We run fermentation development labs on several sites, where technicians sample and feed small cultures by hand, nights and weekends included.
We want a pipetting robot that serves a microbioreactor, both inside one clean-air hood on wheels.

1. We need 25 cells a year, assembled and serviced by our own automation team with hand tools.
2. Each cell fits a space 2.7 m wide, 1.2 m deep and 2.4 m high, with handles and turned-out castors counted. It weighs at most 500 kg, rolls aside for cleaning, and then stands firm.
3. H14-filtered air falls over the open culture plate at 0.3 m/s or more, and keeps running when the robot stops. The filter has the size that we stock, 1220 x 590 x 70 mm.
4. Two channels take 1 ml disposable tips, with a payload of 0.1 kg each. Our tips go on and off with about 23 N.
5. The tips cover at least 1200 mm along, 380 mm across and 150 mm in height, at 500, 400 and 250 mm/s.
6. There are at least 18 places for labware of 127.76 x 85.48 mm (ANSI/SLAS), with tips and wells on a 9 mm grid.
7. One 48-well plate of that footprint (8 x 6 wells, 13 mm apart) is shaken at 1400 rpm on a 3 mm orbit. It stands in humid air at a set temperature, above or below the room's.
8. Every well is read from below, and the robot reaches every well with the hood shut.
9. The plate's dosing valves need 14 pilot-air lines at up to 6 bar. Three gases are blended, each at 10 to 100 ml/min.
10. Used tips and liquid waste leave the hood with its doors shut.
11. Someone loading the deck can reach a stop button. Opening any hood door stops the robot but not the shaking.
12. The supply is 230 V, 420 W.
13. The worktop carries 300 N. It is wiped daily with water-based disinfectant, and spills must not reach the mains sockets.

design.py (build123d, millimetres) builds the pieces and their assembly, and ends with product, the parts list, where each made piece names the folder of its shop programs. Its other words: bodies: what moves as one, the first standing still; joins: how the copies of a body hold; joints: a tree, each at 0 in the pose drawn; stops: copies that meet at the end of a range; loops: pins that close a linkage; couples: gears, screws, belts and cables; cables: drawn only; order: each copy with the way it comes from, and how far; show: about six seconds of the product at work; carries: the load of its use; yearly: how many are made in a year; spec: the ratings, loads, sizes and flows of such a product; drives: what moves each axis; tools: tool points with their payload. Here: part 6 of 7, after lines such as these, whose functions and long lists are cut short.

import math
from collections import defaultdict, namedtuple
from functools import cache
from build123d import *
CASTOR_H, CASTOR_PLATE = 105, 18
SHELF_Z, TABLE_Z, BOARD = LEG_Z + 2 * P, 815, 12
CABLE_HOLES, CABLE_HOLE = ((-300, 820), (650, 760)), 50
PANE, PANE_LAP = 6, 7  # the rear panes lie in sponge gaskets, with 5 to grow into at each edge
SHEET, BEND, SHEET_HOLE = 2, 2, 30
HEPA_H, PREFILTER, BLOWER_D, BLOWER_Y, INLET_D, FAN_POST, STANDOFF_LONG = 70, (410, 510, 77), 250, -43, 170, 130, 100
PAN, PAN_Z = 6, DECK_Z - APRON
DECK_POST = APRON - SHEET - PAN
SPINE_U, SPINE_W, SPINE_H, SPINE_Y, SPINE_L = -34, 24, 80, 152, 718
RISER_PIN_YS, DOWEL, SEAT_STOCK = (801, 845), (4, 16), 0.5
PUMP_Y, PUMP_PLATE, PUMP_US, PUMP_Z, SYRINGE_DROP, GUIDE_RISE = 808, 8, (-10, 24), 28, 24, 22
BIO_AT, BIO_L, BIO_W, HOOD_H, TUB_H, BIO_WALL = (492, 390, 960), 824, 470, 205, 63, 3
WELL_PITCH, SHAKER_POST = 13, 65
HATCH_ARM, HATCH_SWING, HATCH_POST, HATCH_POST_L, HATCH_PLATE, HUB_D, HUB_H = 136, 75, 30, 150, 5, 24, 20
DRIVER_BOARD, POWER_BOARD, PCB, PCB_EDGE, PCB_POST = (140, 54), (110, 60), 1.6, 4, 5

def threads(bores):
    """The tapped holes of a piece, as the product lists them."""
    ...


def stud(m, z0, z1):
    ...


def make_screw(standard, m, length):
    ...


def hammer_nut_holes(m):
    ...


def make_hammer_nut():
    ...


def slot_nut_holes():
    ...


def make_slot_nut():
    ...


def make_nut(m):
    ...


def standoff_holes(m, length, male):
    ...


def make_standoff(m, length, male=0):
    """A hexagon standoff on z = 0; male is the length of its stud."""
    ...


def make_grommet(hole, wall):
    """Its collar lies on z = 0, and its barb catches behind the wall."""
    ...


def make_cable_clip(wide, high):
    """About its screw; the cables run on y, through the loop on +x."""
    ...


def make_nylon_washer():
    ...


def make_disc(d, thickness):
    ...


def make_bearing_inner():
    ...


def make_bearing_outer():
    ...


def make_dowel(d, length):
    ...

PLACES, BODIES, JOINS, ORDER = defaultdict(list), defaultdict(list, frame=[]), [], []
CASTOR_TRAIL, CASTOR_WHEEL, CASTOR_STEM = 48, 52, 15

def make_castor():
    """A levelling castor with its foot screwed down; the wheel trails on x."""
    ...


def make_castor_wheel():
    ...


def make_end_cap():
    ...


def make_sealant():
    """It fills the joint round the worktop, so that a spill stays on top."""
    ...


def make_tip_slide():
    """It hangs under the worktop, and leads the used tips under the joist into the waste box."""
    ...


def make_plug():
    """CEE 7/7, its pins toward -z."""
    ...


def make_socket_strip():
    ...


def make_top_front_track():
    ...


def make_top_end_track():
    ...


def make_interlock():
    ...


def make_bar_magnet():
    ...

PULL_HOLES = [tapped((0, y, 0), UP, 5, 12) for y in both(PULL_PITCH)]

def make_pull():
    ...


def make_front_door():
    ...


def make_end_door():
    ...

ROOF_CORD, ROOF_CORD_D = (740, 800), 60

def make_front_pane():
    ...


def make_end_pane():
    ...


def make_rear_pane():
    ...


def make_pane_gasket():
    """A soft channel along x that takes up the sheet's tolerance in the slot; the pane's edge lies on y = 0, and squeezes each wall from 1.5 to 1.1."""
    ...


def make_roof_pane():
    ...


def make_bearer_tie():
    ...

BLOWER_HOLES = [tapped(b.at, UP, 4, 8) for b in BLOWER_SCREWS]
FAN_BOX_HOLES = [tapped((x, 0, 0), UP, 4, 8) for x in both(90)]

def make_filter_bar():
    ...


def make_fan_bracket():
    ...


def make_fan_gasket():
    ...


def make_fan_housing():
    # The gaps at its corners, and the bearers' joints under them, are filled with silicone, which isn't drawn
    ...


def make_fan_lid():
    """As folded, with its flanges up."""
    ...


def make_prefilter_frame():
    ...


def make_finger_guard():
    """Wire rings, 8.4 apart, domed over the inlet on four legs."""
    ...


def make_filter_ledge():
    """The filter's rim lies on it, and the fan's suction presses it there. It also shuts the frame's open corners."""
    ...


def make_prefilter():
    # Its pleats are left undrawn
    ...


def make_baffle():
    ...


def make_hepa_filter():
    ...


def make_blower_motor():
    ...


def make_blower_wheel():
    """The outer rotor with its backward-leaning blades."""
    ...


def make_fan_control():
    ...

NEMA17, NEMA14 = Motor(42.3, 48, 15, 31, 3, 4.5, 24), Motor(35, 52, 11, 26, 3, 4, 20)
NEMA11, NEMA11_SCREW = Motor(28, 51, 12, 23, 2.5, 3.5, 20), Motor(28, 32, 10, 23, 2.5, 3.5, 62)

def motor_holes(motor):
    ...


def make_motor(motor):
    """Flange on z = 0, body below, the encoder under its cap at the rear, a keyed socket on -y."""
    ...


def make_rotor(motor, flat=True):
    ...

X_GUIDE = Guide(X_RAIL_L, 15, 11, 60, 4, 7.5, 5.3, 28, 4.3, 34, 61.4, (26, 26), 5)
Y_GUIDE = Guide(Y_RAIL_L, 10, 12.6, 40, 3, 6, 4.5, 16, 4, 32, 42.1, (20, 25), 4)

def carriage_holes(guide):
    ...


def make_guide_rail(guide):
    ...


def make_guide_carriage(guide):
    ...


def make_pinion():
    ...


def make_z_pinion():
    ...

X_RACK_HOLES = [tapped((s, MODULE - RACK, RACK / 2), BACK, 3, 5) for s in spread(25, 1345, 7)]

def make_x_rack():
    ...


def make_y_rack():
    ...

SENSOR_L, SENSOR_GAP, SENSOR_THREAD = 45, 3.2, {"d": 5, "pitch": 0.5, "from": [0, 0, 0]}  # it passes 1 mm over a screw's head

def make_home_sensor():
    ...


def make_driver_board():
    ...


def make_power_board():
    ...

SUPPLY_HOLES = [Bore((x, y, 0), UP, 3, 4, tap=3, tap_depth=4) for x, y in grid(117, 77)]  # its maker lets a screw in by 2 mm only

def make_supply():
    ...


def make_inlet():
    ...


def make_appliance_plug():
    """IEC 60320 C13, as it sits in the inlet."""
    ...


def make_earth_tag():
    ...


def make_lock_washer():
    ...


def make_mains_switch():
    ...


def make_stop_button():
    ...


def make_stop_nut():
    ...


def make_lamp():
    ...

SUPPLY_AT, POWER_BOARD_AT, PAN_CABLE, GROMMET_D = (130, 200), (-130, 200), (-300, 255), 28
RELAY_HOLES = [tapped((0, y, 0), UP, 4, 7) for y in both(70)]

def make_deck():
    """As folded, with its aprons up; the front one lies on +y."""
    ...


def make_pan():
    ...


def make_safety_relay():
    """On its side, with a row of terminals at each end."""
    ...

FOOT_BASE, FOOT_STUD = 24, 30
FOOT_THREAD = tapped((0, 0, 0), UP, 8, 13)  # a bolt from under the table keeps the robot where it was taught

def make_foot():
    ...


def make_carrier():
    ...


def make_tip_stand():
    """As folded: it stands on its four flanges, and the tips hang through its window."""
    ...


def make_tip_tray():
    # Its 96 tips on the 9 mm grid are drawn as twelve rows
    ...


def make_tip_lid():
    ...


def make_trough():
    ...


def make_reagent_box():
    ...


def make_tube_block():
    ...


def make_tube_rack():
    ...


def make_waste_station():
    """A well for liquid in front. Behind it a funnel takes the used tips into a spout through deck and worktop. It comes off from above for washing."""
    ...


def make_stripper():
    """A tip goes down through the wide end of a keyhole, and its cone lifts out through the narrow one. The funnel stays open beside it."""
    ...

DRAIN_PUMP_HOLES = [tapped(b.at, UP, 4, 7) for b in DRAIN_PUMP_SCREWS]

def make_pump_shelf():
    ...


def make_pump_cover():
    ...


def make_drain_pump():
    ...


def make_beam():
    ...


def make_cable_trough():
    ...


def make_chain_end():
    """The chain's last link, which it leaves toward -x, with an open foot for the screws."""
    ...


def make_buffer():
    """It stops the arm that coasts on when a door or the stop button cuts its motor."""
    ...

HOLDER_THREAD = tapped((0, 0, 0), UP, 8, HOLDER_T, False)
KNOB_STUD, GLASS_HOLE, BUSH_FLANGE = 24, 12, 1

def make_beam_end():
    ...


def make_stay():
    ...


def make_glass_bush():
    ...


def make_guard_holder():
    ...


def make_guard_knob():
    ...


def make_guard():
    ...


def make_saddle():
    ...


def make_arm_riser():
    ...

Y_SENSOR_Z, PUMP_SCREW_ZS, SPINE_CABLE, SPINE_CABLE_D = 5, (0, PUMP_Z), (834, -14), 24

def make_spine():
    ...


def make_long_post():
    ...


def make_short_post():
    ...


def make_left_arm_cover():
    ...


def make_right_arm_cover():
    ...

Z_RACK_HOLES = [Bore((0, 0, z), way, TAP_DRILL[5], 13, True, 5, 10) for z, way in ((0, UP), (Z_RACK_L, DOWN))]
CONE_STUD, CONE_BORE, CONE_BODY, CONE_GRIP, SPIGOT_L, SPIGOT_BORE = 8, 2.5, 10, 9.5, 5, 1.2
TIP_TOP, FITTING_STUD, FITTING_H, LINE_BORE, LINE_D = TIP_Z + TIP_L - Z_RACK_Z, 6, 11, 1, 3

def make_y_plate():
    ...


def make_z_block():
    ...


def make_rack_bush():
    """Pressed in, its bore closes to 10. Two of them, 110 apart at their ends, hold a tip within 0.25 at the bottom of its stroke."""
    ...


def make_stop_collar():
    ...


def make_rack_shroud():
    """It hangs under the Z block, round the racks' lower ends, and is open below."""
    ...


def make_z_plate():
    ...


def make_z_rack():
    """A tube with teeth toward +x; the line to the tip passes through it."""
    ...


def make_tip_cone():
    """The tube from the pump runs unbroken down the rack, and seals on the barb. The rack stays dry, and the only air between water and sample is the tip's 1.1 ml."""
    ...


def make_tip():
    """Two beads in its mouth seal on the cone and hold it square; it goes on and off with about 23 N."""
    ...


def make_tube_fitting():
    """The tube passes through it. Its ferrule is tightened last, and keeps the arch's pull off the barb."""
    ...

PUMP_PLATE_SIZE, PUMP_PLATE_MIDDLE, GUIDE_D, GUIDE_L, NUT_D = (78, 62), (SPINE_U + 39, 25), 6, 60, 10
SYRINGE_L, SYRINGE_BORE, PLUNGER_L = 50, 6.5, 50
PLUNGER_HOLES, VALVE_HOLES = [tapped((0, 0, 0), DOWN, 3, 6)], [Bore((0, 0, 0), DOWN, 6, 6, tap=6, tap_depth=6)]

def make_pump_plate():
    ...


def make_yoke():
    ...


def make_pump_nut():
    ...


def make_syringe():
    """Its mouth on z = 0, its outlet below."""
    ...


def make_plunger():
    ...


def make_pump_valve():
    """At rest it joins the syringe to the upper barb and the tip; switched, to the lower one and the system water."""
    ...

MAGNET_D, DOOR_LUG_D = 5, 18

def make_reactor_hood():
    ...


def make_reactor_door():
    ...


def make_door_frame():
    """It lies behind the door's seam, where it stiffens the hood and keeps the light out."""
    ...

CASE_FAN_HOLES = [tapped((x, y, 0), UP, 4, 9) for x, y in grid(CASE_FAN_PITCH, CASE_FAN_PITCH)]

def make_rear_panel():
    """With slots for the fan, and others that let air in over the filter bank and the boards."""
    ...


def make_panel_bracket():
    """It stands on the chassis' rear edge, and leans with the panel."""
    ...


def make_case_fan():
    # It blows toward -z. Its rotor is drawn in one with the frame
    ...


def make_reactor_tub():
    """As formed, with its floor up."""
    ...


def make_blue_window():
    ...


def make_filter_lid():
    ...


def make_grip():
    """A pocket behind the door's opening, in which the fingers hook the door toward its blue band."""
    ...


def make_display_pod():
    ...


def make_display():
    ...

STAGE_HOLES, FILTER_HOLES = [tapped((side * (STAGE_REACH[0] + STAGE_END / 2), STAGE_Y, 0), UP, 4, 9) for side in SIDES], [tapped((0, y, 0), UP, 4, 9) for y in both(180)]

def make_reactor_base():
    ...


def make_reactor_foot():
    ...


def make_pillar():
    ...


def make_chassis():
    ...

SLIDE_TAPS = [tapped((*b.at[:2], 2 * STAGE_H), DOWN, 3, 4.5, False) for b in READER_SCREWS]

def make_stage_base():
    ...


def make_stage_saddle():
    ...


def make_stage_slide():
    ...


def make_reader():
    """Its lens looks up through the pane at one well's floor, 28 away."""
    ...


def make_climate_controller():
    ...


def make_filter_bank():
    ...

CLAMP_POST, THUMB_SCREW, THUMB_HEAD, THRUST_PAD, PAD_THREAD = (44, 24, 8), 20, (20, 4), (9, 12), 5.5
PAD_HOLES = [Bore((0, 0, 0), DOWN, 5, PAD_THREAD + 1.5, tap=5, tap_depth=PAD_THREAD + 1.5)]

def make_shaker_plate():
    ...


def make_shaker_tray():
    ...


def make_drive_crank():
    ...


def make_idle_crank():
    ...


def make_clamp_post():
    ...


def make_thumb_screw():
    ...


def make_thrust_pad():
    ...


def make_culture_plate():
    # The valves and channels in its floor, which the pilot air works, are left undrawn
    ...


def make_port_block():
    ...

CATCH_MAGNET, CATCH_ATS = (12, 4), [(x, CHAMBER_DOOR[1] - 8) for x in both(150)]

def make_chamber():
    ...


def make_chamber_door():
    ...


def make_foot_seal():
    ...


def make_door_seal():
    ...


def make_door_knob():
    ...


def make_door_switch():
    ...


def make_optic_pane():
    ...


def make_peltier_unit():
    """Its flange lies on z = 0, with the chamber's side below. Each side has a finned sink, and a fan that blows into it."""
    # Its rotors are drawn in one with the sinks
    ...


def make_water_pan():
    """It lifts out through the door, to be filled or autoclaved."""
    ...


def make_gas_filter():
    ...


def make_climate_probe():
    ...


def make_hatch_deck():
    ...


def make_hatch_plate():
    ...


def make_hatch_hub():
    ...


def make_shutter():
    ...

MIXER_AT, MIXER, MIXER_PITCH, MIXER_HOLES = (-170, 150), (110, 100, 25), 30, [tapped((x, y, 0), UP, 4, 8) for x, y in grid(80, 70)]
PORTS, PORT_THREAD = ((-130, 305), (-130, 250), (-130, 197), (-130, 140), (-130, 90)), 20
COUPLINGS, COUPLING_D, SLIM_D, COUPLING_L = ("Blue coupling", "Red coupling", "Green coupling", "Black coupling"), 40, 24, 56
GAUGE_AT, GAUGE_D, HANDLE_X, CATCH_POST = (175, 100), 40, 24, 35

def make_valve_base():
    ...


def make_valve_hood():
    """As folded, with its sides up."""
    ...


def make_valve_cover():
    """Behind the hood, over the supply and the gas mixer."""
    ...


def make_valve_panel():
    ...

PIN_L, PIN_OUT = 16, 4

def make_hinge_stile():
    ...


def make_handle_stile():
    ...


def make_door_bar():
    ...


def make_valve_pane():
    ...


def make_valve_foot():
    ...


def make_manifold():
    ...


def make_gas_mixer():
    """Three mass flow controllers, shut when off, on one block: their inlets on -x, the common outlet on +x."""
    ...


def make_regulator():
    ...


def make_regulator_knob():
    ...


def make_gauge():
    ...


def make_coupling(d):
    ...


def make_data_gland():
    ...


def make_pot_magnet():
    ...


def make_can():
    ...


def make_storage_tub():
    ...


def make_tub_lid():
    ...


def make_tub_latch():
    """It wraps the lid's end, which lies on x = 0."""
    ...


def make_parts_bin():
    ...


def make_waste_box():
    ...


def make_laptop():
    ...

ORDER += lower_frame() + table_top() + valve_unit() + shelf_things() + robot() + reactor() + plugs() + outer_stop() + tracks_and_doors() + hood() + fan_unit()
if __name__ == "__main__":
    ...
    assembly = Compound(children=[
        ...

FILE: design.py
        *[at * make_top_front_track() for at in PLACES["Top front track"]],  # Top front track
        *[at * make_top_end_track() for at in PLACES["Top end track"]],  # Top end track
        *[at * make_front_door() for at in PLACES["Front door"]],  # Front door
        *[at * make_end_door() for at in PLACES["End door"]],  # End door
        *[at * make_front_pane() for at in PLACES["Front pane"]],  # Front pane
        *[at * make_end_pane() for at in PLACES["End pane"]],  # End pane
        *[at * make_rear_pane() for at in PLACES["Rear pane"]],  # Rear pane
        *[at * make_roof_pane() for at in PLACES["Roof pane"]],  # Roof pane
        *[at * make_valve_pane() for at in PLACES["Valve pane"]],  # Valve pane
        *[at * make_bearer_tie() for at in PLACES["Bearer tie"]],  # Bearer tie
        *[at * make_fan_gasket() for at in PLACES["Fan gasket"]],  # Fan gasket
        *[at * make_fan_housing() for at in PLACES["Fan housing"]],  # Fan housing
        *[at * make_fan_lid() for at in PLACES["Fan lid"]],  # Fan lid
        *[at * make_prefilter_frame() for at in PLACES["Prefilter frame"]],  # Prefilter frame
        *[at * make_baffle() for at in PLACES["Baffle"]],  # Baffle
        *[at * make_filter_bar() for at in PLACES["Filter bar"]],  # Filter bar
        *[at * make_fan_bracket() for at in PLACES["Fan bracket"]],  # Fan bracket
        *[at * make_deck() for at in PLACES["Deck"]],  # Deck
        *[at * make_pan() for at in PLACES["Pan"]],  # Pan
        *[at * make_carrier() for at in PLACES["Carrier"]],  # Carrier
        *[at * make_tip_stand() for at in PLACES["Tip stand"]],  # Tip stand
        *[at * make_waste_station() for at in PLACES["Waste station"]],  # Waste station
        *[at * make_tip_slide() for at in PLACES["Tip slide"]],  # Tip slide
        *[at * make_stripper() for at in PLACES["Stripper"]],  # Stripper
        *[at * make_pump_shelf() for at in PLACES["Pump shelf"]],  # Pump shelf
        *[at * make_pump_cover() for at in PLACES["Pump cover"]],  # Pump cover
        *[at * make_beam() for at in PLACES["Beam"]],  # Beam
        *[at * make_cable_trough() for at in PLACES["Cable trough"]],  # Cable trough
        *[at * make_beam_end() for at in PLACES["Beam end"]],  # Beam end
        *[at * make_stay() for at in PLACES["Stay"]],  # Stay
        *[at * make_guard_holder() for at in PLACES["Guard holder"]],  # Guard holder
        *[at * make_guard_knob() for at in PLACES["Guard knob"]],  # Guard knob
        *[at * make_saddle() for at in PLACES["Saddle"]],  # Saddle
        *[at * make_arm_riser() for at in PLACES["Arm riser"]],  # Arm riser
        *[at * make_spine() for at in PLACES["Spine"]],  # Spine
        *[at * make_long_post() for at in PLACES["Long post"]],  # Long post
        *[at * make_short_post() for at in PLACES["Short post"]],  # Short post
        *[at * make_left_arm_cover() for at in PLACES["Left arm cover"]],  # Left arm cover
        *[at * make_right_arm_cover() for at in PLACES["Right arm cover"]],  # Right arm cover
        *[at * make_pinion() for at in PLACES["Pinion"]],  # Pinion
        *[at * make_z_pinion() for at in PLACES["Z pinion"]],  # Z pinion
        *[at * make_y_plate() for at in PLACES["Y plate"]],  # Y plate
        *[at * make_z_block() for at in PLACES["Z block"]],  # Z block
        *[at * make_z_plate() for at in PLACES["Z plate"]],  # Z plate
        *[at * make_z_rack() for at in PLACES["Z rack"]],  # Z rack
        *[at * make_stop_collar() for at in PLACES["Stop collar"]],  # Stop collar
        *[at * make_rack_shroud() for at in PLACES["Rack shroud"]],  # Rack shroud
        *[at * make_tip_cone() for at in PLACES["Tip cone"]],  # Tip cone
        *[at * make_pump_plate() for at in PLACES["Pump plate"]],  # Pump plate
        *[at * make_yoke() for at in PLACES["Yoke"]],  # Yoke
        *[at * make_driver_board() for at in PLACES["Driver board"]],  # Driver board
        *[at * make_power_board() for at in PLACES["Power board"]],  # Power board
        *[at * make_reactor_hood() for at in PLACES["Reactor hood"]],  # Reactor hood
        *[at * make_reactor_tub() for at in PLACES["Reactor tub"]],  # Reactor tub
        *[at * make_blue_window() for at in PLACES["Blue window"]],  # Blue window
        *[at * make_filter_lid() for at in PLACES["Filter lid"]],  # Filter lid
        *[at * make_grip() for at in PLACES["Grip"]],  # Grip
        *[at * make_display_pod() for at in PLACES["Display pod"]],  # Display pod
        *[at * make_reactor_base() for at in PLACES["Reactor base"]],  # Reactor base
        *[at * make_reactor_foot() for at in PLACES["Reactor foot"]],  # Reactor foot
        *[at * make_pillar() for at in PLACES["Pillar"]],  # Pillar
        *[at * make_chassis() for at in PLACES["Chassis"]],  # Chassis
        *[at * make_shaker_plate() for at in PLACES["Shaker plate"]],  # Shaker plate
        *[at * make_shaker_tray() for at in PLACES["Shaker tray"]],  # Shaker tray
        *[at * make_drive_crank() for at in PLACES["Drive crank"]],  # Drive crank
        *[at * make_idle_crank() for at in PLACES["Idle crank"]],  # Idle crank
        *[at * make_hatch_plate() for at in PLACES["Hatch plate"]],  # Hatch plate

        *[at * make_hatch_hub() for at in PLACES["Hatch hub"]],  # Hatch hub
        *[at * make_shutter() for at in PLACES["Shutter"]],  # Shutter
        *[at * make_chamber() for at in PLACES["Chamber"]],  # Chamber
        *[at * make_chamber_door() for at in PLACES["Chamber door"]],  # Chamber door
        *[at * make_hatch_deck() for at in PLACES["Hatch deck"]],  # Hatch deck
        *[at * make_clamp_post() for at in PLACES["Clamp post"]],  # Clamp post
        *[at * make_reactor_door() for at in PLACES["Reactor door"]],  # Reactor door
        *[at * make_door_frame() for at in PLACES["Door frame"]],  # Door frame
        *[at * make_rear_panel() for at in PLACES["Rear panel"]],  # Rear panel
        *[at * make_panel_bracket() for at in PLACES["Panel bracket"]],  # Panel bracket
        *[at * make_valve_base() for at in PLACES["Valve base"]],  # Valve base
        *[at * make_valve_hood() for at in PLACES["Valve hood"]],  # Valve hood
        *[at * make_valve_cover() for at in PLACES["Valve cover"]],  # Valve cover
        *[at * make_valve_panel() for at in PLACES["Valve panel"]],  # Valve panel
        *[at * make_hinge_stile() for at in PLACES["Hinge stile"]],  # Hinge stile
        *[at * make_handle_stile() for at in PLACES["Handle stile"]],  # Handle stile
        *[at * make_door_bar() for at in PLACES["Door bar"]],  # Door bar
        *[at * make_hammer_nut() for at in PLACES["Hammer nut"]],  # Hammer nut
        *[at * make_slot_nut() for at in PLACES["Slot nut"]],  # Slot nut
        *[at * make_castor() for at in PLACES["Castor"]],  # Castor
        *[at * make_castor_wheel() for at in PLACES["Castor wheel"]],  # Castor wheel
        *[at * make_end_cap() for at in PLACES["End cap"]],  # End cap
        *[at * make_pane_gasket() for at in PLACES["Pane gasket"]],  # Pane gasket
        *[at * make_sealant() for at in PLACES["Sealant"]],  # Sealant
        *[at * make_pull() for at in PLACES["Pull"]],  # Pull
        *[at * make_pull() for at in PLACES["Case handle"]],  # Case handle
        *[at * make_prefilter() for at in PLACES["Prefilter"]],  # Prefilter
        *[at * make_hepa_filter() for at in PLACES["HEPA filter"]],  # HEPA filter
        *[at * make_blower_motor() for at in PLACES["Blower motor"]],  # Blower motor
        *[at * make_blower_wheel() for at in PLACES["Blower wheel"]],  # Blower wheel
        *[at * make_fan_control() for at in PLACES["Fan control"]],  # Fan control
        *[at * make_standoff(4, STANDOFF_LONG) for at in PLACES["Long standoff"]],  # Long standoff
        *[at * make_standoff(4, HATCH_POST_L) for at in PLACES["Hatch standoff"]],  # Hatch standoff
        *[at * make_standoff(4, SHAKER_POST) for at in PLACES["Shaker standoff"]],  # Shaker standoff
        *[at * make_standoff(4, CATCH_POST, 6) for at in PLACES["Catch post"]],  # Catch post
        *[at * make_pot_magnet() for at in PLACES["Pot magnet"]],  # Pot magnet
        *[at * make_disc(MAGNET_D, BIO_WALL) for at in PLACES["Magnet"]],  # Magnet
        *[at * make_disc(16, 1) for at in PLACES["Steel disc"]],  # Steel disc
        *[at * make_finger_guard() for at in PLACES["Finger guard"]],  # Finger guard
        *[at * make_glass_bush() for at in PLACES["Glass bush"]],  # Glass bush
        *[at * make_buffer() for at in PLACES["Buffer"]],  # Buffer
        *[at * make_chain_end() for at in PLACES["Chain end"]],  # Chain end
        *[at * make_cable_clip(3.6, 13) for at in PLACES["Loop clip"]],  # Loop clip
        *[at * make_nut(5) for at in PLACES["Sensor nut"]],  # Sensor nut
        *[at * make_rack_bush() for at in PLACES["Rack bush"]],  # Rack bush
        *[at * make_grommet(ROOF_CORD_D, PANE) for at in PLACES["Roof grommet"]],  # Roof grommet
        *[at * make_motor(NEMA14) for at in PLACES["Lift motor"]],  # Lift motor
        *[at * make_rotor(NEMA14) for at in PLACES["Lift rotor"]],  # Lift rotor
        *[at * make_standoff(4, DECK_POST, 6) for at in PLACES["Deck post"]],  # Deck post
        *[at * make_standoff(3, PCB_POST, 4) for at in PLACES["Board standoff"]],  # Board standoff
        *[at * make_motor(NEMA17) for at in PLACES["Axis motor"]],  # Axis motor
        *[at * make_rotor(NEMA17) for at in PLACES["Axis rotor"]],  # Axis rotor
        *[at * make_motor(NEMA11) for at in PLACES["Small motor"]],  # Small motor
        *[at * make_rotor(NEMA11) for at in PLACES["Small rotor"]],  # Small rotor
        *[at * make_motor(NEMA11_SCREW) for at in PLACES["Pump motor"]],  # Pump motor
        *[at * make_rotor(NEMA11_SCREW, False) for at in PLACES["Pump screw"]],  # Pump screw
        *[at * make_pump_nut() for at in PLACES["Pump nut"]],  # Pump nut
        *[at * make_guide_rail(X_GUIDE) for at in PLACES["X rail"]],  # X rail
        *[at * make_guide_carriage(X_GUIDE) for at in PLACES["X carriage"]],  # X carriage
        *[at * make_guide_rail(Y_GUIDE) for at in PLACES["Y rail"]],  # Y rail
        *[at * make_guide_carriage(Y_GUIDE) for at in PLACES["Y carriage"]],  # Y carriage
        *[at * make_x_rack() for at in PLACES["X rack"]],  # X rack
        *[at * make_y_rack() for at in PLACES["Y rack"]],  # Y rack
        *[at * make_home_sensor() for at in PLACES["Home sensor"]],  # Home sensor
        *[at * make_supply() for at in PLACES["Supply"]],  # Supply
        *[at * make_safety_relay() for at in PLACES["Safety relay"]],  # Safety relay
        *[at * make_inlet() for at in PLACES["Inlet"]],  # Inlet
        *[at * make_mains_switch() for at in PLACES["Mains switch"]],  # Mains switch
        *[at * make_stop_button() for at in PLACES["Stop button"]],  # Stop button
        *[at * make_stop_nut() for at in PLACES["Stop nut"]],  # Stop nut
        *[at * make_lamp() for at in PLACES["Lamp"]],  # Lamp
        *[at * make_foot() for at in PLACES["Foot"]],  # Foot
        *[at * make_nut(8) for at in PLACES["Lock nut"]],  # Lock nut
        *[at * make_nut(4) for at in PLACES["Nut"]],  # Nut
        *[at * make_lock_washer() for at in PLACES["Lock washer"]],  # Lock washer
        *[at * make_grommet(CABLE_HOLE, BOARD) for at in PLACES["Desk grommet"]],  # Desk grommet
        *[at * make_grommet(GROMMET_D, PAN) for at in PLACES["Grommet"]],  # Grommet
        *[at * make_grommet(SHEET_HOLE, SHEET) for at in PLACES["Sheet grommet"]],  # Sheet grommet
        *[at * make_grommet(SPINE_CABLE_D, SPINE_W) for at in PLACES["Cable bush"]],  # Cable bush
        *[at * make_earth_tag() for at in PLACES["Earth tag"]],  # Earth tag
        *[at * make_socket_strip() for at in PLACES["Socket strip"]],  # Socket strip
        *[at * make_plug() for at in PLACES["Plug"]],  # Plug
        *[at * make_plug() for at in PLACES["White plug"]],  # White plug
        *[at * make_appliance_plug() for at in PLACES["Appliance plug"]],  # Appliance plug
        *[at * make_drain_pump() for at in PLACES["Drain pump"]],  # Drain pump
        *[at * make_tip_tray() for at in PLACES["Tip tray"]],  # Tip tray
        *[at * make_tip_lid() for at in PLACES["Tip lid"]],  # Tip lid
        *[at * make_tip_lid() for at in PLACES["Dark tip lid"]],  # Dark tip lid
        *[at * make_trough() for at in PLACES["Trough"]],  # Trough
        *[at * make_reagent_box() for at in PLACES["Reagent box"]],  # Reagent box
        *[at * make_tube_block() for at in PLACES["Tube block"]],  # Tube block
        *[at * make_tube_rack() for at in PLACES["Tube rack"]],  # Tube rack
        *[at * make_guard() for at in PLACES["Guard"]],  # Guard
        *[at * make_tip() for at in PLACES["Tip"]],  # Tip
        *[at * make_tube_fitting() for at in PLACES["Tube fitting"]],  # Tube fitting
        *[at * make_dowel(GUIDE_D, GUIDE_L) for at in PLACES["Guide pin"]],  # Guide pin
        *[at * make_dowel(*DOWEL) for at in PLACES["Dowel"]],  # Dowel
        *[at * make_syringe() for at in PLACES["Syringe"]],  # Syringe
        *[at * make_plunger() for at in PLACES["Plunger"]],  # Plunger
        *[at * make_pump_valve() for at in PLACES["Pump valve"]],  # Pump valve
        *[at * make_display() for at in PLACES["Display"]],  # Display
        *[at * make_reader() for at in PLACES["Reader"]],  # Reader
        *[at * make_stage_base() for at in PLACES["Stage base"]],  # Stage base
        *[at * make_stage_saddle() for at in PLACES["Stage saddle"]],  # Stage saddle
        *[at * make_stage_slide() for at in PLACES["Stage slide"]],  # Stage slide
        *[at * make_optic_pane() for at in PLACES["Optic pane"]],  # Optic pane
        *[at * make_peltier_unit() for at in PLACES["Peltier unit"]],  # Peltier unit
        *[at * make_case_fan() for at in PLACES["Case fan"]],  # Case fan
        *[at * make_water_pan() for at in PLACES["Water pan"]],  # Water pan
        *[at * make_gas_filter() for at in PLACES["Gas filter"]],  # Gas filter
        *[at * make_gas_mixer() for at in PLACES["Gas mixer"]],  # Gas mixer
        *[at * make_foot_seal() for at in PLACES["Foot seal"]],  # Foot seal
        *[at * make_door_seal() for at in PLACES["Door seal"]],  # Door seal
        *[at * make_thumb_screw() for at in PLACES["Thumb screw"]],  # Thumb screw
        *[at * make_thrust_pad() for at in PLACES["Thrust pad"]],  # Thrust pad
        *[at * make_interlock() for at in PLACES["Interlock"]],  # Interlock
        *[at * make_bar_magnet() for at in PLACES["Bar magnet"]],  # Bar magnet
        *[at * make_filter_ledge() for at in PLACES["Filter ledge"]],  # Filter ledge
        *[at * make_disc(*CATCH_MAGNET) for at in PLACES["Catch magnet"]],  # Catch magnet
        *[at * make_climate_probe() for at in PLACES["Climate probe"]],  # Climate probe
        *[at * make_climate_controller() for at in PLACES["Climate controller"]],  # Climate controller
        *[at * make_door_knob() for at in PLACES["Door knob"]],  # Door knob
        *[at * make_door_switch() for at in PLACES["Door switch"]],  # Door switch
        *[at * make_port_block() for at in PLACES["Port block"]],  # Port block
        *[at * make_filter_bank() for at in PLACES["Filter bank"]],  # Filter bank
        *[at * make_bearing_inner() for at in PLACES["Bearing inner ring"]],  # Bearing inner ring
        *[at * make_bearing_outer() for at in PLACES["Bearing outer ring"]],  # Bearing outer ring
        *[at * make_culture_plate() for at in PLACES["Culture plate"]],  # Culture plate
        *[at * make_valve_foot() for at in PLACES["Valve foot"]],  # Valve foot
        *[at * make_manifold() for at in PLACES["Manifold"]],  # Manifold
        *[at * make_regulator() for at in PLACES["Regulator"]],  # Regulator
        *[at * make_regulator_knob() for at in PLACES["Regulator knob"]],  # Regulator knob
        *[at * make_gauge() for at in PLACES["Gauge"]],  # Gauge
        *[at * make_coupling(COUPLING_D) for at in PLACES["Blue coupling"]],  # Blue coupling
        *[at * make_coupling(COUPLING_D) for at in PLACES["Red coupling"]],  # Red coupling
        *[at * make_coupling(COUPLING_D) for at in PLACES["Black coupling"]],  # Black coupling
        *[at * make_coupling(SLIM_D) for at in PLACES["Green coupling"]],  # Green coupling
        *[at * make_data_gland() for at in PLACES["Data gland"]],  # Data gland
        *[at * make_nut(PORT_THREAD) for at in PLACES["Coupling nut"]],  # Coupling nut
        *[at * make_dowel(5, PIN_L) for at in PLACES["Pivot pin"]],  # Pivot pin
        *[at * make_nylon_washer() for at in PLACES["Thrust washer"]],  # Thrust washer
        *[at * make_storage_tub() for at in PLACES["Storage tub"]],  # Storage tub
        *[at * make_tub_lid() for at in PLACES["Tub lid"]],  # Tub lid
        *[at * make_tub_latch() for at in PLACES["Tub latch"]],  # Tub latch
        *[at * make_parts_bin() for at in PLACES["Parts bin"]],  # Parts bin
        *[at * make_waste_box() for at in PLACES["Waste box"]],  # Waste box
        *[at * make_can() for at in PLACES["Can"]],  # Can
        *[at * make_laptop() for at in PLACES["Laptop"]],  # Laptop
        *[at * make_screw("ISO7380", 3, 16) for at in PLACES["Button screw M3x16"]],  # Button screw M3x16
        *[at * make_screw("ISO7380", 3, 4) for at in PLACES["Button screw M3x4"]],  # Button screw M3x4
        *[at * make_screw("ISO7380", 3, 5) for at in PLACES["Button screw M3x5"]],  # Button screw M3x5
        *[at * make_screw("ISO7380", 3, 8) for at in PLACES["Button screw M3x8"]],  # Button screw M3x8
        *[at * make_screw("ISO7380", 4, 10) for at in PLACES["Button screw M4x10"]],  # Button screw M4x10
        *[at * make_screw("ISO7380", 4, 12) for at in PLACES["Button screw M4x12"]],  # Button screw M4x12
        *[at * make_screw("ISO7380", 4, 14) for at in PLACES["Button screw M4x14"]],  # Button screw M4x14
        *[at * make_screw("ISO7380", 4, 16) for at in PLACES["Button screw M4x16"]],  # Button screw M4x16
        *[at * make_screw("ISO7380", 4, 6) for at in PLACES["Button screw M4x6"]],  # Button screw M4x6
        *[at * make_screw("ISO7380", 4, 8) for at in PLACES["Button screw M4x8"]],  # Button screw M4x8
        *[at * make_screw("ISO7380", 5, 12) for at in PLACES["Button screw M5x12"]],  # Button screw M5x12
        *[at * make_screw("ISO7380", 5, 16) for at in PLACES["Button screw M5x16"]],  # Button screw M5x16
        *[at * make_screw("ISO7380", 8, 20) for at in PLACES["Button screw M8x20"]],  # Button screw M8x20
        *[at * make_screw("ISO4762", 2.5, 8) for at in PLACES["Cap screw M2.5x8"]],  # Cap screw M2.5x8
        *[at * make_screw("ISO4762", 3, 10) for at in PLACES["Cap screw M3x10"]],  # Cap screw M3x10
        *[at * make_screw("ISO4762", 3, 12) for at in PLACES["Cap screw M3x12"]],  # Cap screw M3x12
        *[at * make_screw("ISO4762", 3, 20) for at in PLACES["Cap screw M3x20"]],  # Cap screw M3x20
        *[at * make_screw("ISO4762", 3, 8) for at in PLACES["Cap screw M3x8"]],  # Cap screw M3x8
        *[at * make_screw("ISO4762", 4, 12) for at in PLACES["Cap screw M4x12"]],  # Cap screw M4x12
        *[at * make_screw("ISO4762", 4, 16) for at in PLACES["Cap screw M4x16"]],  # Cap screw M4x16
        *[at * make_screw("ISO4762", 4, 30) for at in PLACES["Cap screw M4x30"]],  # Cap screw M4x30
        *[at * make_screw("ISO4762", 5, 20) for at in PLACES["Cap screw M5x20"]],  # Cap screw M5x20
        *[at * make_screw("ISO4762", 5, 30) for at in PLACES["Cap screw M5x30"]],  # Cap screw M5x30
        *[at * make_screw("ISO4762", 6, 40) for at in PLACES["Cap screw M6x40"]],  # Cap screw M6x40
        *[at * make_screw("ISO4762", 6, 60) for at in PLACES["Cap screw M6x60"]],  # Cap screw M6x60
        *[at * make_screw("ISO4762", 8, 20) for at in PLACES["Cap screw M8x20"]],  # Cap screw M8x20
        *[at * make_screw("ISO4762", 8, 45) for at in PLACES["Cap screw M8x45"]],  # Cap screw M8x45
        *[at * make_screw("ISO4762", 8, 50) for at in PLACES["Cap screw M8x50"]],  # Cap screw M8x50
        *[at * make_screw("ISO10642", 4, 12) for at in PLACES["Countersunk screw M4x12"]],  # Countersunk screw M4x12
        *[at * make_screw("ISO10642", 4, 20) for at in PLACES["Countersunk screw M4x20"]],  # Countersunk screw M4x20
        *[at * make_screw("ISO10642", 5, 16) for at in PLACES["Countersunk screw M5x16"]],  # Countersunk screw M5x16
        *[at * make_screw("ISO10642", 5, 20) for at in PLACES["Countersunk screw M5x20"]],  # Countersunk screw M5x20
        *[at * make_screw("ISO4026", 3, 4) for at in PLACES["Set screw M3x4"]],  # Set screw M3x4
        *[at * make_screw("ISO4026", 4, 8) for at in PLACES["Set screw M4x8"]],  # Set screw M4x8
        *[at * make_screw("ROD", 4, 40) for at in PLACES["Stud M4x40"]],  # Stud M4x40
        *[at * make_screw("ROD", 5, 30) for at in PLACES["Stud M5x30"]],  # Stud M5x30
        *[at * make_screw("TAPPING", 3.5, 16) for at in PLACES["Tapping screw 3.5x16"]],  # Tapping screw 3.5x16
        *[at * make_screw("TAPPING", 3.5, 9.5) for at in PLACES["Tapping screw 3.5x9.5"]],  # Tapping screw 3.5x9.5
    ])


def made(folder, material, finish, **more):
    return {"folder": folder, "material": material, "finish": finish, **more}


def bought(name, material, finish, grams=None, **more):
    return {"bought": name, "material": material, "finish": finish, **({"grams": grams} if grams else {}), **more}


PROFILE, ALUMINIUM, SHEET_METAL, STAINLESS = "aluminium 6063-T6", "aluminium 6061-T6", "aluminium 5052-H32", "stainless steel 304"
SILVER, WHITE, BLACK, BLUE = "aluminium", "#f2f2f0 paint", "black plastic", "#1f7fd0 plastic"
AXIS_MOTOR = "NEMA 17 stepper motor 42 x 48, 0.55 N m, 2 A, D shaft 5, with encoder"
LIFT_MOTOR = "NEMA 14 stepper motor 35 x 52, 0.4 N m, 1.5 A, D shaft 5 x 20, with encoder"
SMALL_MOTOR = "NEMA 11 stepper motor 28 x 51, 0.12 N m, 0.67 A, D shaft 5, with encoder"
PUMP_MOTOR = "lead screw stepper motor NEMA 11, 28 x 32, 0.67 A, screw 5 x 2, 62 long, with encoder"
X_GUIDE_NAME, Y_GUIDE_NAME = "profile rail and carriage 15, standard, 1460 long, 11.4 kN", "profile rail and carriage miniature 15, standard, 520 long, 4.61 kN"
BLOWER_NAME, CASTOR_NAME = "external-rotor EC motor with 250 centrifugal fan wheel, 230 V 120 W, 1100 m3/h", "levelling castor 105 high, M12 stem, 250 kg"
STAGE_NAME = "miniature XY stage, travel 97 x 69, lead screws 4 x 4 on NEMA 8 stepper motors 0.6 A with encoders, 20 N"
SYRINGE_NAME, STOP_NAME = "glass syringe 1 ml, 30 mm stroke, PTFE seal", "emergency stop switch for a 22.3 hole, head 40, 2 NC, with locking ring"
STOP_THREAD = {"d": 22, "pitch": 1.5, "from": [0, 0, 0]}

product = {
    "name": "Pipetting robot with microbioreactor in a clean-air hood",
    "yearly": 25,
    "pieces": {
        "Corner leg": made("corner_leg", PROFILE, SILVER),
        "Middle leg": made("middle_leg", PROFILE, SILVER),
        "Low rail": made("low_rail", PROFILE, SILVER),
        "Low end rail": made("low_end_rail", PROFILE, SILVER),
        "Low cross rail": made("low_cross_rail", PROFILE, SILVER),
        "Front table rail": made("front_table_rail", PROFILE, SILVER),
        "Rear table rail": made("rear_table_rail", PROFILE, SILVER),
        "Joist": made("joist", PROFILE, SILVER),
        "End joist": made("end_joist", PROFILE, SILVER),
        "Hood post": made("hood_post", PROFILE, SILVER),
        "Rear post": made("rear_post", PROFILE, SILVER),
        "Lintel": made("lintel", PROFILE, SILVER),
        "Roof rail": made("roof_rail", PROFILE, SILVER),
        "Hood end rail": made("hood_end_rail", PROFILE, SILVER),
        "Strut": made("strut", PROFILE, SILVER),
        "Cross bearer": made("cross_bearer", PROFILE, SILVER),
        "Long bearer": made("long_bearer", PROFILE, SILVER),
        "Runner": made("runner", PROFILE, "#3a3a3c paint"),
        "Cross bar": made("cross_bar", PROFILE, SILVER),
        "Column": made("column", PROFILE, SILVER),
        "Castor plate": made("castor_plate", ALUMINIUM, SILVER),
        "Shelf": made("shelf", "phenolic laminate", BLACK),
        "Worktop": made("worktop", "phenolic laminate", BLACK),
        "Spill collar": made("spill_collar", "PA12", "black paint"),
        "Stop plate": made("stop_plate", ALUMINIUM, "#e6c020 paint"),
        "Front track": made("front_track", PROFILE, SILVER),
        "End track": made("end_track", PROFILE, SILVER),
        "Top front track": made("top_front_track", PROFILE, SILVER),
        "Top end track": made("top_end_track", PROFILE, SILVER),
        "Front door": made("front_door", "acrylic", "clear"),
        "End door": made("end_door", "acrylic", "clear"),
        "Front pane": made("front_pane", "acrylic", "clear"),
        "End pane": made("end_pane", "acrylic", "clear"),
        "Rear pane": made("rear_pane", "acrylic", "clear"),
        "Roof pane": made("roof_pane", "acrylic", "clear"),
        "Valve pane": made("valve_pane", "acrylic", "clear"),
        "Bearer tie": made("bearer_tie", ALUMINIUM, SILVER),
        "Fan gasket": made("fan_gasket", "foam", "grey plastic"),
        "Fan housing": made("fan_housing", SHEET_METAL, WHITE),
        "Fan lid": made("fan_lid", SHEET_METAL, SILVER),
        "Prefilter frame": made("prefilter_frame", SHEET_METAL, WHITE),
        "Baffle": made("baffle", SHEET_METAL, SILVER),
        "Filter bar": made("filter_bar", ALUMINIUM, SILVER),
        "Fan bracket": made("fan_bracket", SHEET_METAL, WHITE),
        "Deck": made("deck", STAINLESS, "stainless steel"),
        "Pan": made("pan", ALUMINIUM, SILVER),
        "Carrier": made("carrier", ALUMINIUM, SILVER),
        "Tip stand": made("tip_stand", SHEET_METAL, WHITE),
        "Waste station": made("waste_station", "PA12", WHITE),
        "Tip slide": made("tip_slide", "PA12", BLACK),
        "Stripper": made("stripper", STAINLESS, "stainless steel"),
        "Pump shelf": made("pump_shelf", ALUMINIUM, SILVER),
        "Pump cover": made("pump_cover", "PA12", "#9dbbe6 paint"),
        "Beam": made("beam", PROFILE, SILVER),
        "Cable trough": made("cable_trough", SHEET_METAL, SILVER),
        "Beam end": made("beam_end", ALUMINIUM, SILVER),
        "Stay": made("stay", STAINLESS, "stainless steel"),
        "Guard holder": made("guard_holder", ALUMINIUM, SILVER, threads=threads([HOLDER_THREAD])),
        "Guard knob": made("guard_knob", "stainless steel 303", "stainless steel", threads=stud(8, -3, -KNOB_STUD)),
        "Saddle": made("saddle", ALUMINIUM, SILVER),
        "Arm riser": made("arm_riser", ALUMINIUM, SILVER),
        "Spine": made("spine", PROFILE, SILVER),
        "Long post": made("long_post", ALUMINIUM, SILVER),
        "Short post": made("short_post", ALUMINIUM, SILVER),
        "Left arm cover": made("left_arm_cover", "ABS", "#2f86c0 plastic"),
        "Right arm cover": made("right_arm_cover", "ABS", "#2f86c0 plastic"),
        "Pinion": made("pinion", "brass C360", "brass"),
        "Z pinion": made("z_pinion", "brass C360", "brass"),
        "Y plate": made("y_plate", ALUMINIUM, SILVER),
        "Z block": made("z_block", ALUMINIUM, SILVER),
        "Z plate": made("z_plate", ALUMINIUM, SILVER),
        "Z rack": made("z_rack", "aluminium 7075-T6", SILVER, threads=threads(Z_RACK_HOLES)),
        "Stop collar": made("stop_collar", "stainless steel 303", "stainless steel"),
        "Rack shroud": made("rack_shroud", "PA12", "#c8c8c4 plastic"),
        "Tip cone": made("tip_cone", "stainless steel 303", "stainless steel", threads=stud(5, 2, CONE_STUD)),
        "Pump plate": made("pump_plate", ALUMINIUM, SILVER),
        "Yoke": made("yoke", "acetal (POM)", "white plastic"),
        "Driver board": made("driver_board", "FR4", "green plastic"),
        "Power board": made("power_board", "FR4", "green plastic"),
        "Reactor hood": made("reactor_hood", "ABS", "white plastic"),
        "Reactor tub": made("reactor_tub", "ABS", "white plastic"),
        "Blue window": made("blue_window", "acrylic", BLUE),
        "Filter lid": made("filter_lid", "acrylic", BLUE),
        "Grip": made("grip", "PA12", "#3a3634 plastic"),
        "Display pod": made("display_pod", "PA12", "white plastic"),
        "Reactor base": made("reactor_base", ALUMINIUM, SILVER),
        "Reactor foot": made("reactor_foot", ALUMINIUM, SILVER),
        "Pillar": made("pillar", ALUMINIUM, SILVER),
        "Chassis": made("chassis", ALUMINIUM, SILVER),
        "Shaker plate": made("shaker_plate", ALUMINIUM, SILVER),
        "Shaker tray": made("shaker_tray", ALUMINIUM, SILVER),
        "Drive crank": made("drive_crank", "stainless steel 303", "stainless steel"),
        "Idle crank": made("idle_crank", "stainless steel 303", "stainless steel"),
        "Hatch plate": made("hatch_plate", ALUMINIUM, SILVER),
        "Hatch hub": made("hatch_hub", ALUMINIUM, SILVER),
        "Shutter": made("shutter", SHEET_METAL, "black paint"),
        "Chamber": made("chamber", "PA12", "black paint"),
        "Chamber door": made("chamber_door", "PA12", "black paint"),
        "Hatch deck": made("hatch_deck", "phenolic laminate", BLACK),
        "Clamp post": made("clamp_post", ALUMINIUM, SILVER),
        "Reactor door": made("reactor_door", "ABS", "white plastic"),
        "Door frame": made("door_frame", "ABS", "white plastic"),
        "Rear panel": made("rear_panel", "ABS", "white plastic"),
        "Panel bracket": made("panel_bracket", "PA12", "white plastic"),
        "Valve base": made("valve_base", SHEET_METAL, "#d8d8d4 paint"),
        "Valve hood": made("valve_hood", SHEET_METAL, "#d8d8d4 paint"),
        "Valve cover": made("valve_cover", SHEET_METAL, "#d8d8d4 paint"),
        "Valve panel": made("valve_panel", SHEET_METAL, "#b4b2aa paint"),
        "Hinge stile": made("hinge_stile", ALUMINIUM, WHITE),
        "Handle stile": made("handle_stile", ALUMINIUM, WHITE),
        "Door bar": made("door_bar", ALUMINIUM, "#2a78b8 paint"),
        "Hammer nut": bought("hammer nut for profile 40, slot 8, M5, steel, with a spring that holds it in an upright slot", "mild steel", "zinc steel", 5.1, threads=threads(hammer_nut_holes(5))),
        "Slot nut": bought("T-slot nut for profile, slot 8, M8, steel", "mild steel", "zinc steel", 12, threads=threads(slot_nut_holes())),
        "Castor": bought(CASTOR_NAME, "aluminium", "black paint", 1100, threads=stud(12, CASTOR_H, CASTOR_H + CASTOR_STEM)),
        "Castor wheel": bought(CASTOR_NAME, "PA6", "#303030 plastic", 70),
        "End cap": bought("end cap for profile 40 x 80", "PA6", BLACK, 14),
        "Pane gasket": bought("sponge glazing channel for slot 8 and a 6 mm pane, cut to length", "rubber EPDM", "grey rubber", 35),
        "Sealant": bought("polyurethane sealant", "rubber", "black rubber", 230),
        "Pull": bought("bow handle 100 mm, M5", "PA6", BLACK, 25, threads=threads(PULL_HOLES)),
        "Case handle": bought("bow handle 100 mm, M5, anodised", "aluminium", SILVER, 55, threads=threads(PULL_HOLES)),
        "Prefilter": bought("pleated prefilter 16 x 20 x 2 in, G4", "PP", "white plastic", 350),
        "HEPA filter": bought("HEPA filter H14, 1220 x 590 x 70, with gasket and face screen", "aluminium", "#77777a paint", 8000),
        "Blower motor": bought(BLOWER_NAME, "aluminium", SILVER, 1100, threads=threads(BLOWER_HOLES)),
        "Blower wheel": bought(BLOWER_NAME, "PA6", BLACK, 900),
        "Fan control": bought("speed control box for EC fan, 230 V, with switch and fuse", "ABS", "white plastic", 250, threads=threads(FAN_BOX_HOLES)),
        "Long standoff": bought("hexagon standoff M4 x 100, female-female", "brass", "nickel", 32, threads=threads(standoff_holes(4, STANDOFF_LONG, 0))),
        "Hatch standoff": bought("hexagon standoff M4 x 150, female-female", "brass", "nickel", 50, threads=threads(standoff_holes(4, HATCH_POST_L, 0))),
        "Shaker standoff": bought("hexagon standoff M4 x 65, female-female", "brass", "nickel", 21, threads=threads(standoff_holes(4, SHAKER_POST, 0))),
        "Catch post": bought("male-female hexagon standoff M4 x 35 + 6", "brass", "nickel", 12, threads=threads(standoff_holes(4, CATCH_POST, 6)) + stud(4, 0, -6)),
        "Pot magnet": bought("pot magnet 10 x 5 with M4 stud, 25 N", "steel", "nickel", 4, threads=stud(4, 0, -6)),
        "Magnet": {"bought": "MAGNET 5x3"},
        "Steel disc": bought("self-adhesive steel disc 16 x 1 for magnets", "mild steel", "zinc steel", 1.6),
        "Finger guard": bought("wire finger guard for a 250 fan", "mild steel", "zinc steel", 130),
        "Glass bush": bought("flanged nylon bush for M8, in a 12 hole in glass", "PA6", "white plastic", 1.6),
        "Buffer": bought("self-adhesive solid rubber buffer strip 8 x 6, NBR, 60 Shore A, 32 long", "rubber NBR", "black rubber", 2),
        "Chain end": bought("energy chain 18 x 14 inside, bend radius 55, 860 long, with two end brackets", "PA6-GF30", BLACK, 90),
        "Loop clip": bought("screw-on clip for flat cables 11 wide, on edge", "PA6", BLACK, 0.6),
        "Sensor nut": {"bought": "ISO4035 M5x0.5"},
        "Rack bush": bought("dry-running polymer plain bush 10 x 12 x 10", "acetal (POM)", "#d8c860 plastic", 0.5),
        "Roof grommet": bought("snap-in cable grommet for a 60 hole, panel 6", "PA6", "white plastic", 5),
        "Lift motor": bought(LIFT_MOTOR, "steel", "black paint", 300, threads=threads(motor_holes(NEMA14))),
        "Lift rotor": bought(LIFT_MOTOR, "steel", "ground steel", 70),
        "Deck post": bought("male-female hexagon standoff M4 x 45 + 6", "brass", "nickel", 15, threads=threads(standoff_holes(4, DECK_POST, 6)) + stud(4, 0, -6)),
        "Board standoff": bought("male-female hexagon standoff M3 x 5 + 4", "brass", "nickel", 1, threads=threads(standoff_holes(3, PCB_POST, 4)) + stud(3, 0, -4)),
        "Axis motor": bought(AXIS_MOTOR, "steel", "black paint", 330, threads=threads(motor_holes(NEMA17))),
        "Axis rotor": bought(AXIS_MOTOR, "steel", "ground steel", 90),
        "Small motor": bought(SMALL_MOTOR, "steel", "black paint", 175, threads=threads(motor_holes(NEMA11))),
        "Small rotor": bought(SMALL_MOTOR, "steel", "ground steel", 40),
        "Pump motor": bought(PUMP_MOTOR, "steel", "black paint", 100, threads=threads(motor_holes(NEMA11_SCREW))),
        "Pump screw": bought(PUMP_MOTOR, "stainless steel 303", "ground steel", 30),
        "Pump nut": bought(PUMP_MOTOR, "brass", "brass", 7),
        "X rail": bought(X_GUIDE_NAME, "bearing steel", "ground steel", 2120),
        "X carriage": bought(X_GUIDE_NAME, "bearing steel", "ground steel", 180, threads=threads(carriage_holes(X_GUIDE))),
        "Y rail": bought(Y_GUIDE_NAME, "bearing steel", "ground steel", 550),
        "Y carriage": bought(Y_GUIDE_NAME, "bearing steel", "ground steel", 60, threads=threads(carriage_holes(Y_GUIDE))),
        "X rack": bought("gear rack module 1, 10 x 10, 1370 long, tapped", "stainless steel 303", "ground steel", 950, threads=threads(X_RACK_HOLES)),
        "Y rack": bought("gear rack module 1, 10 x 10, 471 long, drilled", "stainless steel 303", "ground steel", 325),
        "Home sensor": bought("inductive proximity sensor M5 x 0.5, 24 V, 1.5 mm", "stainless steel 303", "stainless steel", 6, threads=[SENSOR_THREAD | {"male": True, "to": [0, 0, SENSOR_L - 4]}]),
        "Supply": bought("enclosed power supply 24 V 150 W, 6.5 A, 159 x 97 x 30", "aluminium", SILVER, 480, threads=threads(SUPPLY_HOLES)),
        "Safety relay": bought("safety relay 24 V, two channels, monitored or automatic reset, three force-guided contacts 6 A, with screw base", "PA6", "#e6c020 plastic", 220, threads=threads(RELAY_HOLES)),
        "Inlet": bought("fused C14 mains inlet, 10 A, for a 32 x 27.5 cut-out", "PA6", BLACK, 17),
        "Mains switch": bought("rocker switch 32 x 25, cut-out 30.2 x 22.2, 2-pole, 16 A, 230 V", "PA6", BLACK, 16),
        "Stop button": bought(STOP_NAME, "PA6", "red plastic", 56, threads=[STOP_THREAD | {"male": True, "to": [0, 0, -13]}]),
        "Stop nut": bought(STOP_NAME, "PA6", "grey plastic", 4, threads=[STOP_THREAD | {"male": False, "to": [0, 0, 6]}]),
        "Lamp": bought("snap-in illuminated push button 8 mm, 24 V", "PC", "#30503a plastic", 2),
        "Foot": bought("machine foot 40 with M8 x 30 stud and an M8 thread in its sole, 120 kg", "steel", "zinc steel", 75, threads=stud(8, FOOT_BASE, FOOT_BASE + FOOT_STUD) + threads([FOOT_THREAD])),
        "Lock nut": {"bought": "ISO4032 M8"},
        "Nut": {"bought": "ISO4032 M4"},
        "Lock washer": bought("toothed lock washer DIN 6798 A, M4", "spring steel", "zinc steel", 0.2),
        "Desk grommet": bought("snap-in cable grommet for a 50 hole, panel 12", "PA6", BLACK, 6),
        "Grommet": bought("snap-in cable grommet for a 28 hole, panel 6", "PA6", BLACK, 2),
        "Sheet grommet": bought("snap-in cable grommet for a 30 hole, panel 2", "PA6", BLACK, 1.5),
        "Cable bush": bought("snap-in cable grommet for a 24 hole, 24 long", "PA6", BLACK, 4),
        "Earth tag": bought("crimp ring tag for an M4 earth stud", "copper", "tin", 1),
        "Socket strip": bought("three-way socket strip, 230 V 16 A, IP44, with 30 mA RCD, earth terminal and mounting ears", "ABS", BLACK, 420),
        "Plug": bought("moulded earthed mains plug, 230 V 16 A", "PVC", BLACK, 45),
        "White plug": bought("moulded earthed mains plug, 230 V 16 A, white", "PVC", "white plastic", 45),
        "Appliance plug": bought("moulded C13 connector, 230 V 10 A", "PVC", BLACK, 30),
        "Drain pump": bought("diaphragm liquid pump 24 V 15 W, 1.3 l/min", "PP", BLACK, 650, threads=threads(DRAIN_PUMP_HOLES)),
        "Tip tray": bought("tray of 96 conductive pipette tips", "PP", BLACK, 110, prop=True),
        "Tip lid": bought("tip tray lid", "PP", "#b9bcc0 plastic", 25, prop=True),
        "Dark tip lid": bought("tip tray lid, dark", "PP", "#55565c plastic", 25, prop=True),
        "Trough": bought("reagent reservoir 300 ml, SLAS footprint", "PP", "white plastic", 45, prop=True),
        "Reagent box": bought("reagent reservoir 500 ml, half footprint", "PP", "#b9bcc0 plastic", 55, prop=True),
        "Tube block": bought("cooling block for 24 tubes", "aluminium", "black paint", 470, prop=True),
        "Tube rack": bought("rack for 24 tubes", "PP", "#b5b52a plastic", 30, prop=True),
        "Guard": bought("toughened glass 8 mm, cut and drilled", "glass", "#8fb8bc clear", 5430),
        "Tip": bought("conductive pipette tip 1 ml", "PP", BLACK, 0.8),
        "Tube fitting": bought("bored-through compression fitting M5, with ferrule, for tube 3 x 1.5", "stainless steel 303", "stainless steel", 3, threads=stud(5, 0, -FITTING_STUD)),
        "Guide pin": {"bought": "ISO2338 6x60"},
        "Dowel": {"bought": "ISO2338 4x16"},
        "Syringe": bought(SYRINGE_NAME, "glass", "clear", 12, threads=stud(12, 0, -PUMP_PLATE) + stud(6, -SYRINGE_L, -SYRINGE_L - 6)),
        "Plunger": bought(SYRINGE_NAME, "stainless steel 316", "stainless steel", 10, threads=threads(PLUNGER_HOLES)),
        "Pump valve": bought("miniature 3/2 solenoid valve, 24 V 2 W, PTFE, M6 port", "PTFE", "white plastic", 20, threads=threads(VALVE_HOLES)),
        "Display": bought("touch display module 5.7 in, 24 V 4 W", "glass", "#4a4846 plastic", 130),
        "Reader": bought("fibre-optic reading head with lens", "aluminium", "black paint", 25),
        "Stage base": bought(STAGE_NAME, "aluminium", SILVER, 190, threads=threads(STAGE_HOLES)),
        "Stage saddle": bought(STAGE_NAME, "aluminium", SILVER, 200),
        "Stage slide": bought(STAGE_NAME, "aluminium", SILVER, 35, threads=threads(SLIDE_TAPS)),
        "Optic pane": bought("borosilicate glass 2 mm, cut", "glass", "clear", 50),
        "Peltier unit": bought("air-to-air Peltier unit 24 V 43 W, cools 24 W, with two fans, flange gasket, thermostat (60 C) and thermal fuse (84 C)", "aluminium", SILVER, 550),
        "Case fan": bought("axial fan 92 x 92 x 25, 24 V 3 W, 87 m3/h, with M4 inserts", "PBT-GF30", BLACK, 95, threads=threads(CASE_FAN_HOLES)),
        "Water pan": bought("deep-drawn instrument tray 150 x 48 x 37, 240 ml", "stainless steel 316", "stainless steel", 130),
        "Gas filter": bought("sterile gas filter 0.2 um, PTFE membrane 25, snap-in for a 12 hole, barb for tube 6 x 4", "PP", "white plastic", 5),

        "Gas mixer": bought("gas mixer with three mass flow controllers, 0 to 100 ml/min, 6 bar, 24 V 10 W, RS-485", "aluminium", SILVER, 1600, threads=threads(MIXER_HOLES)),
        "Foot seal": bought("self-adhesive hollow sponge seal 8 x 6, EPDM, 840 long, joined to a frame", "foam", "black rubber", 12),
        "Door seal": bought("self-adhesive hollow sponge seal 8 x 6, EPDM, 660 long, joined to a frame", "foam", "black rubber", 9),
        "Thumb screw": bought("knurled thumb screw DIN 653 M5 x 20, low, head 20 x 4", "stainless steel 303", "stainless steel", 12.5, threads=stud(5, 0, -THUMB_SCREW)),
        "Thrust pad": bought("screw-on thrust pad 9 x 12, M5", "acetal (POM)", "white plastic", 0.9, threads=threads(PAD_HOLES)),
        "Catch magnet": {"bought": "MAGNET 12x4"},
        "Interlock": bought("magnetic safety switch for a gap of 40, two reed contacts, 24 V 0.2 A", "ABS", "#b9bcc0 plastic", 12),
        "Bar magnet": bought("neodymium bar magnet 50 x 6 x 6, magnetised along its length", "steel", "nickel", 13.5),
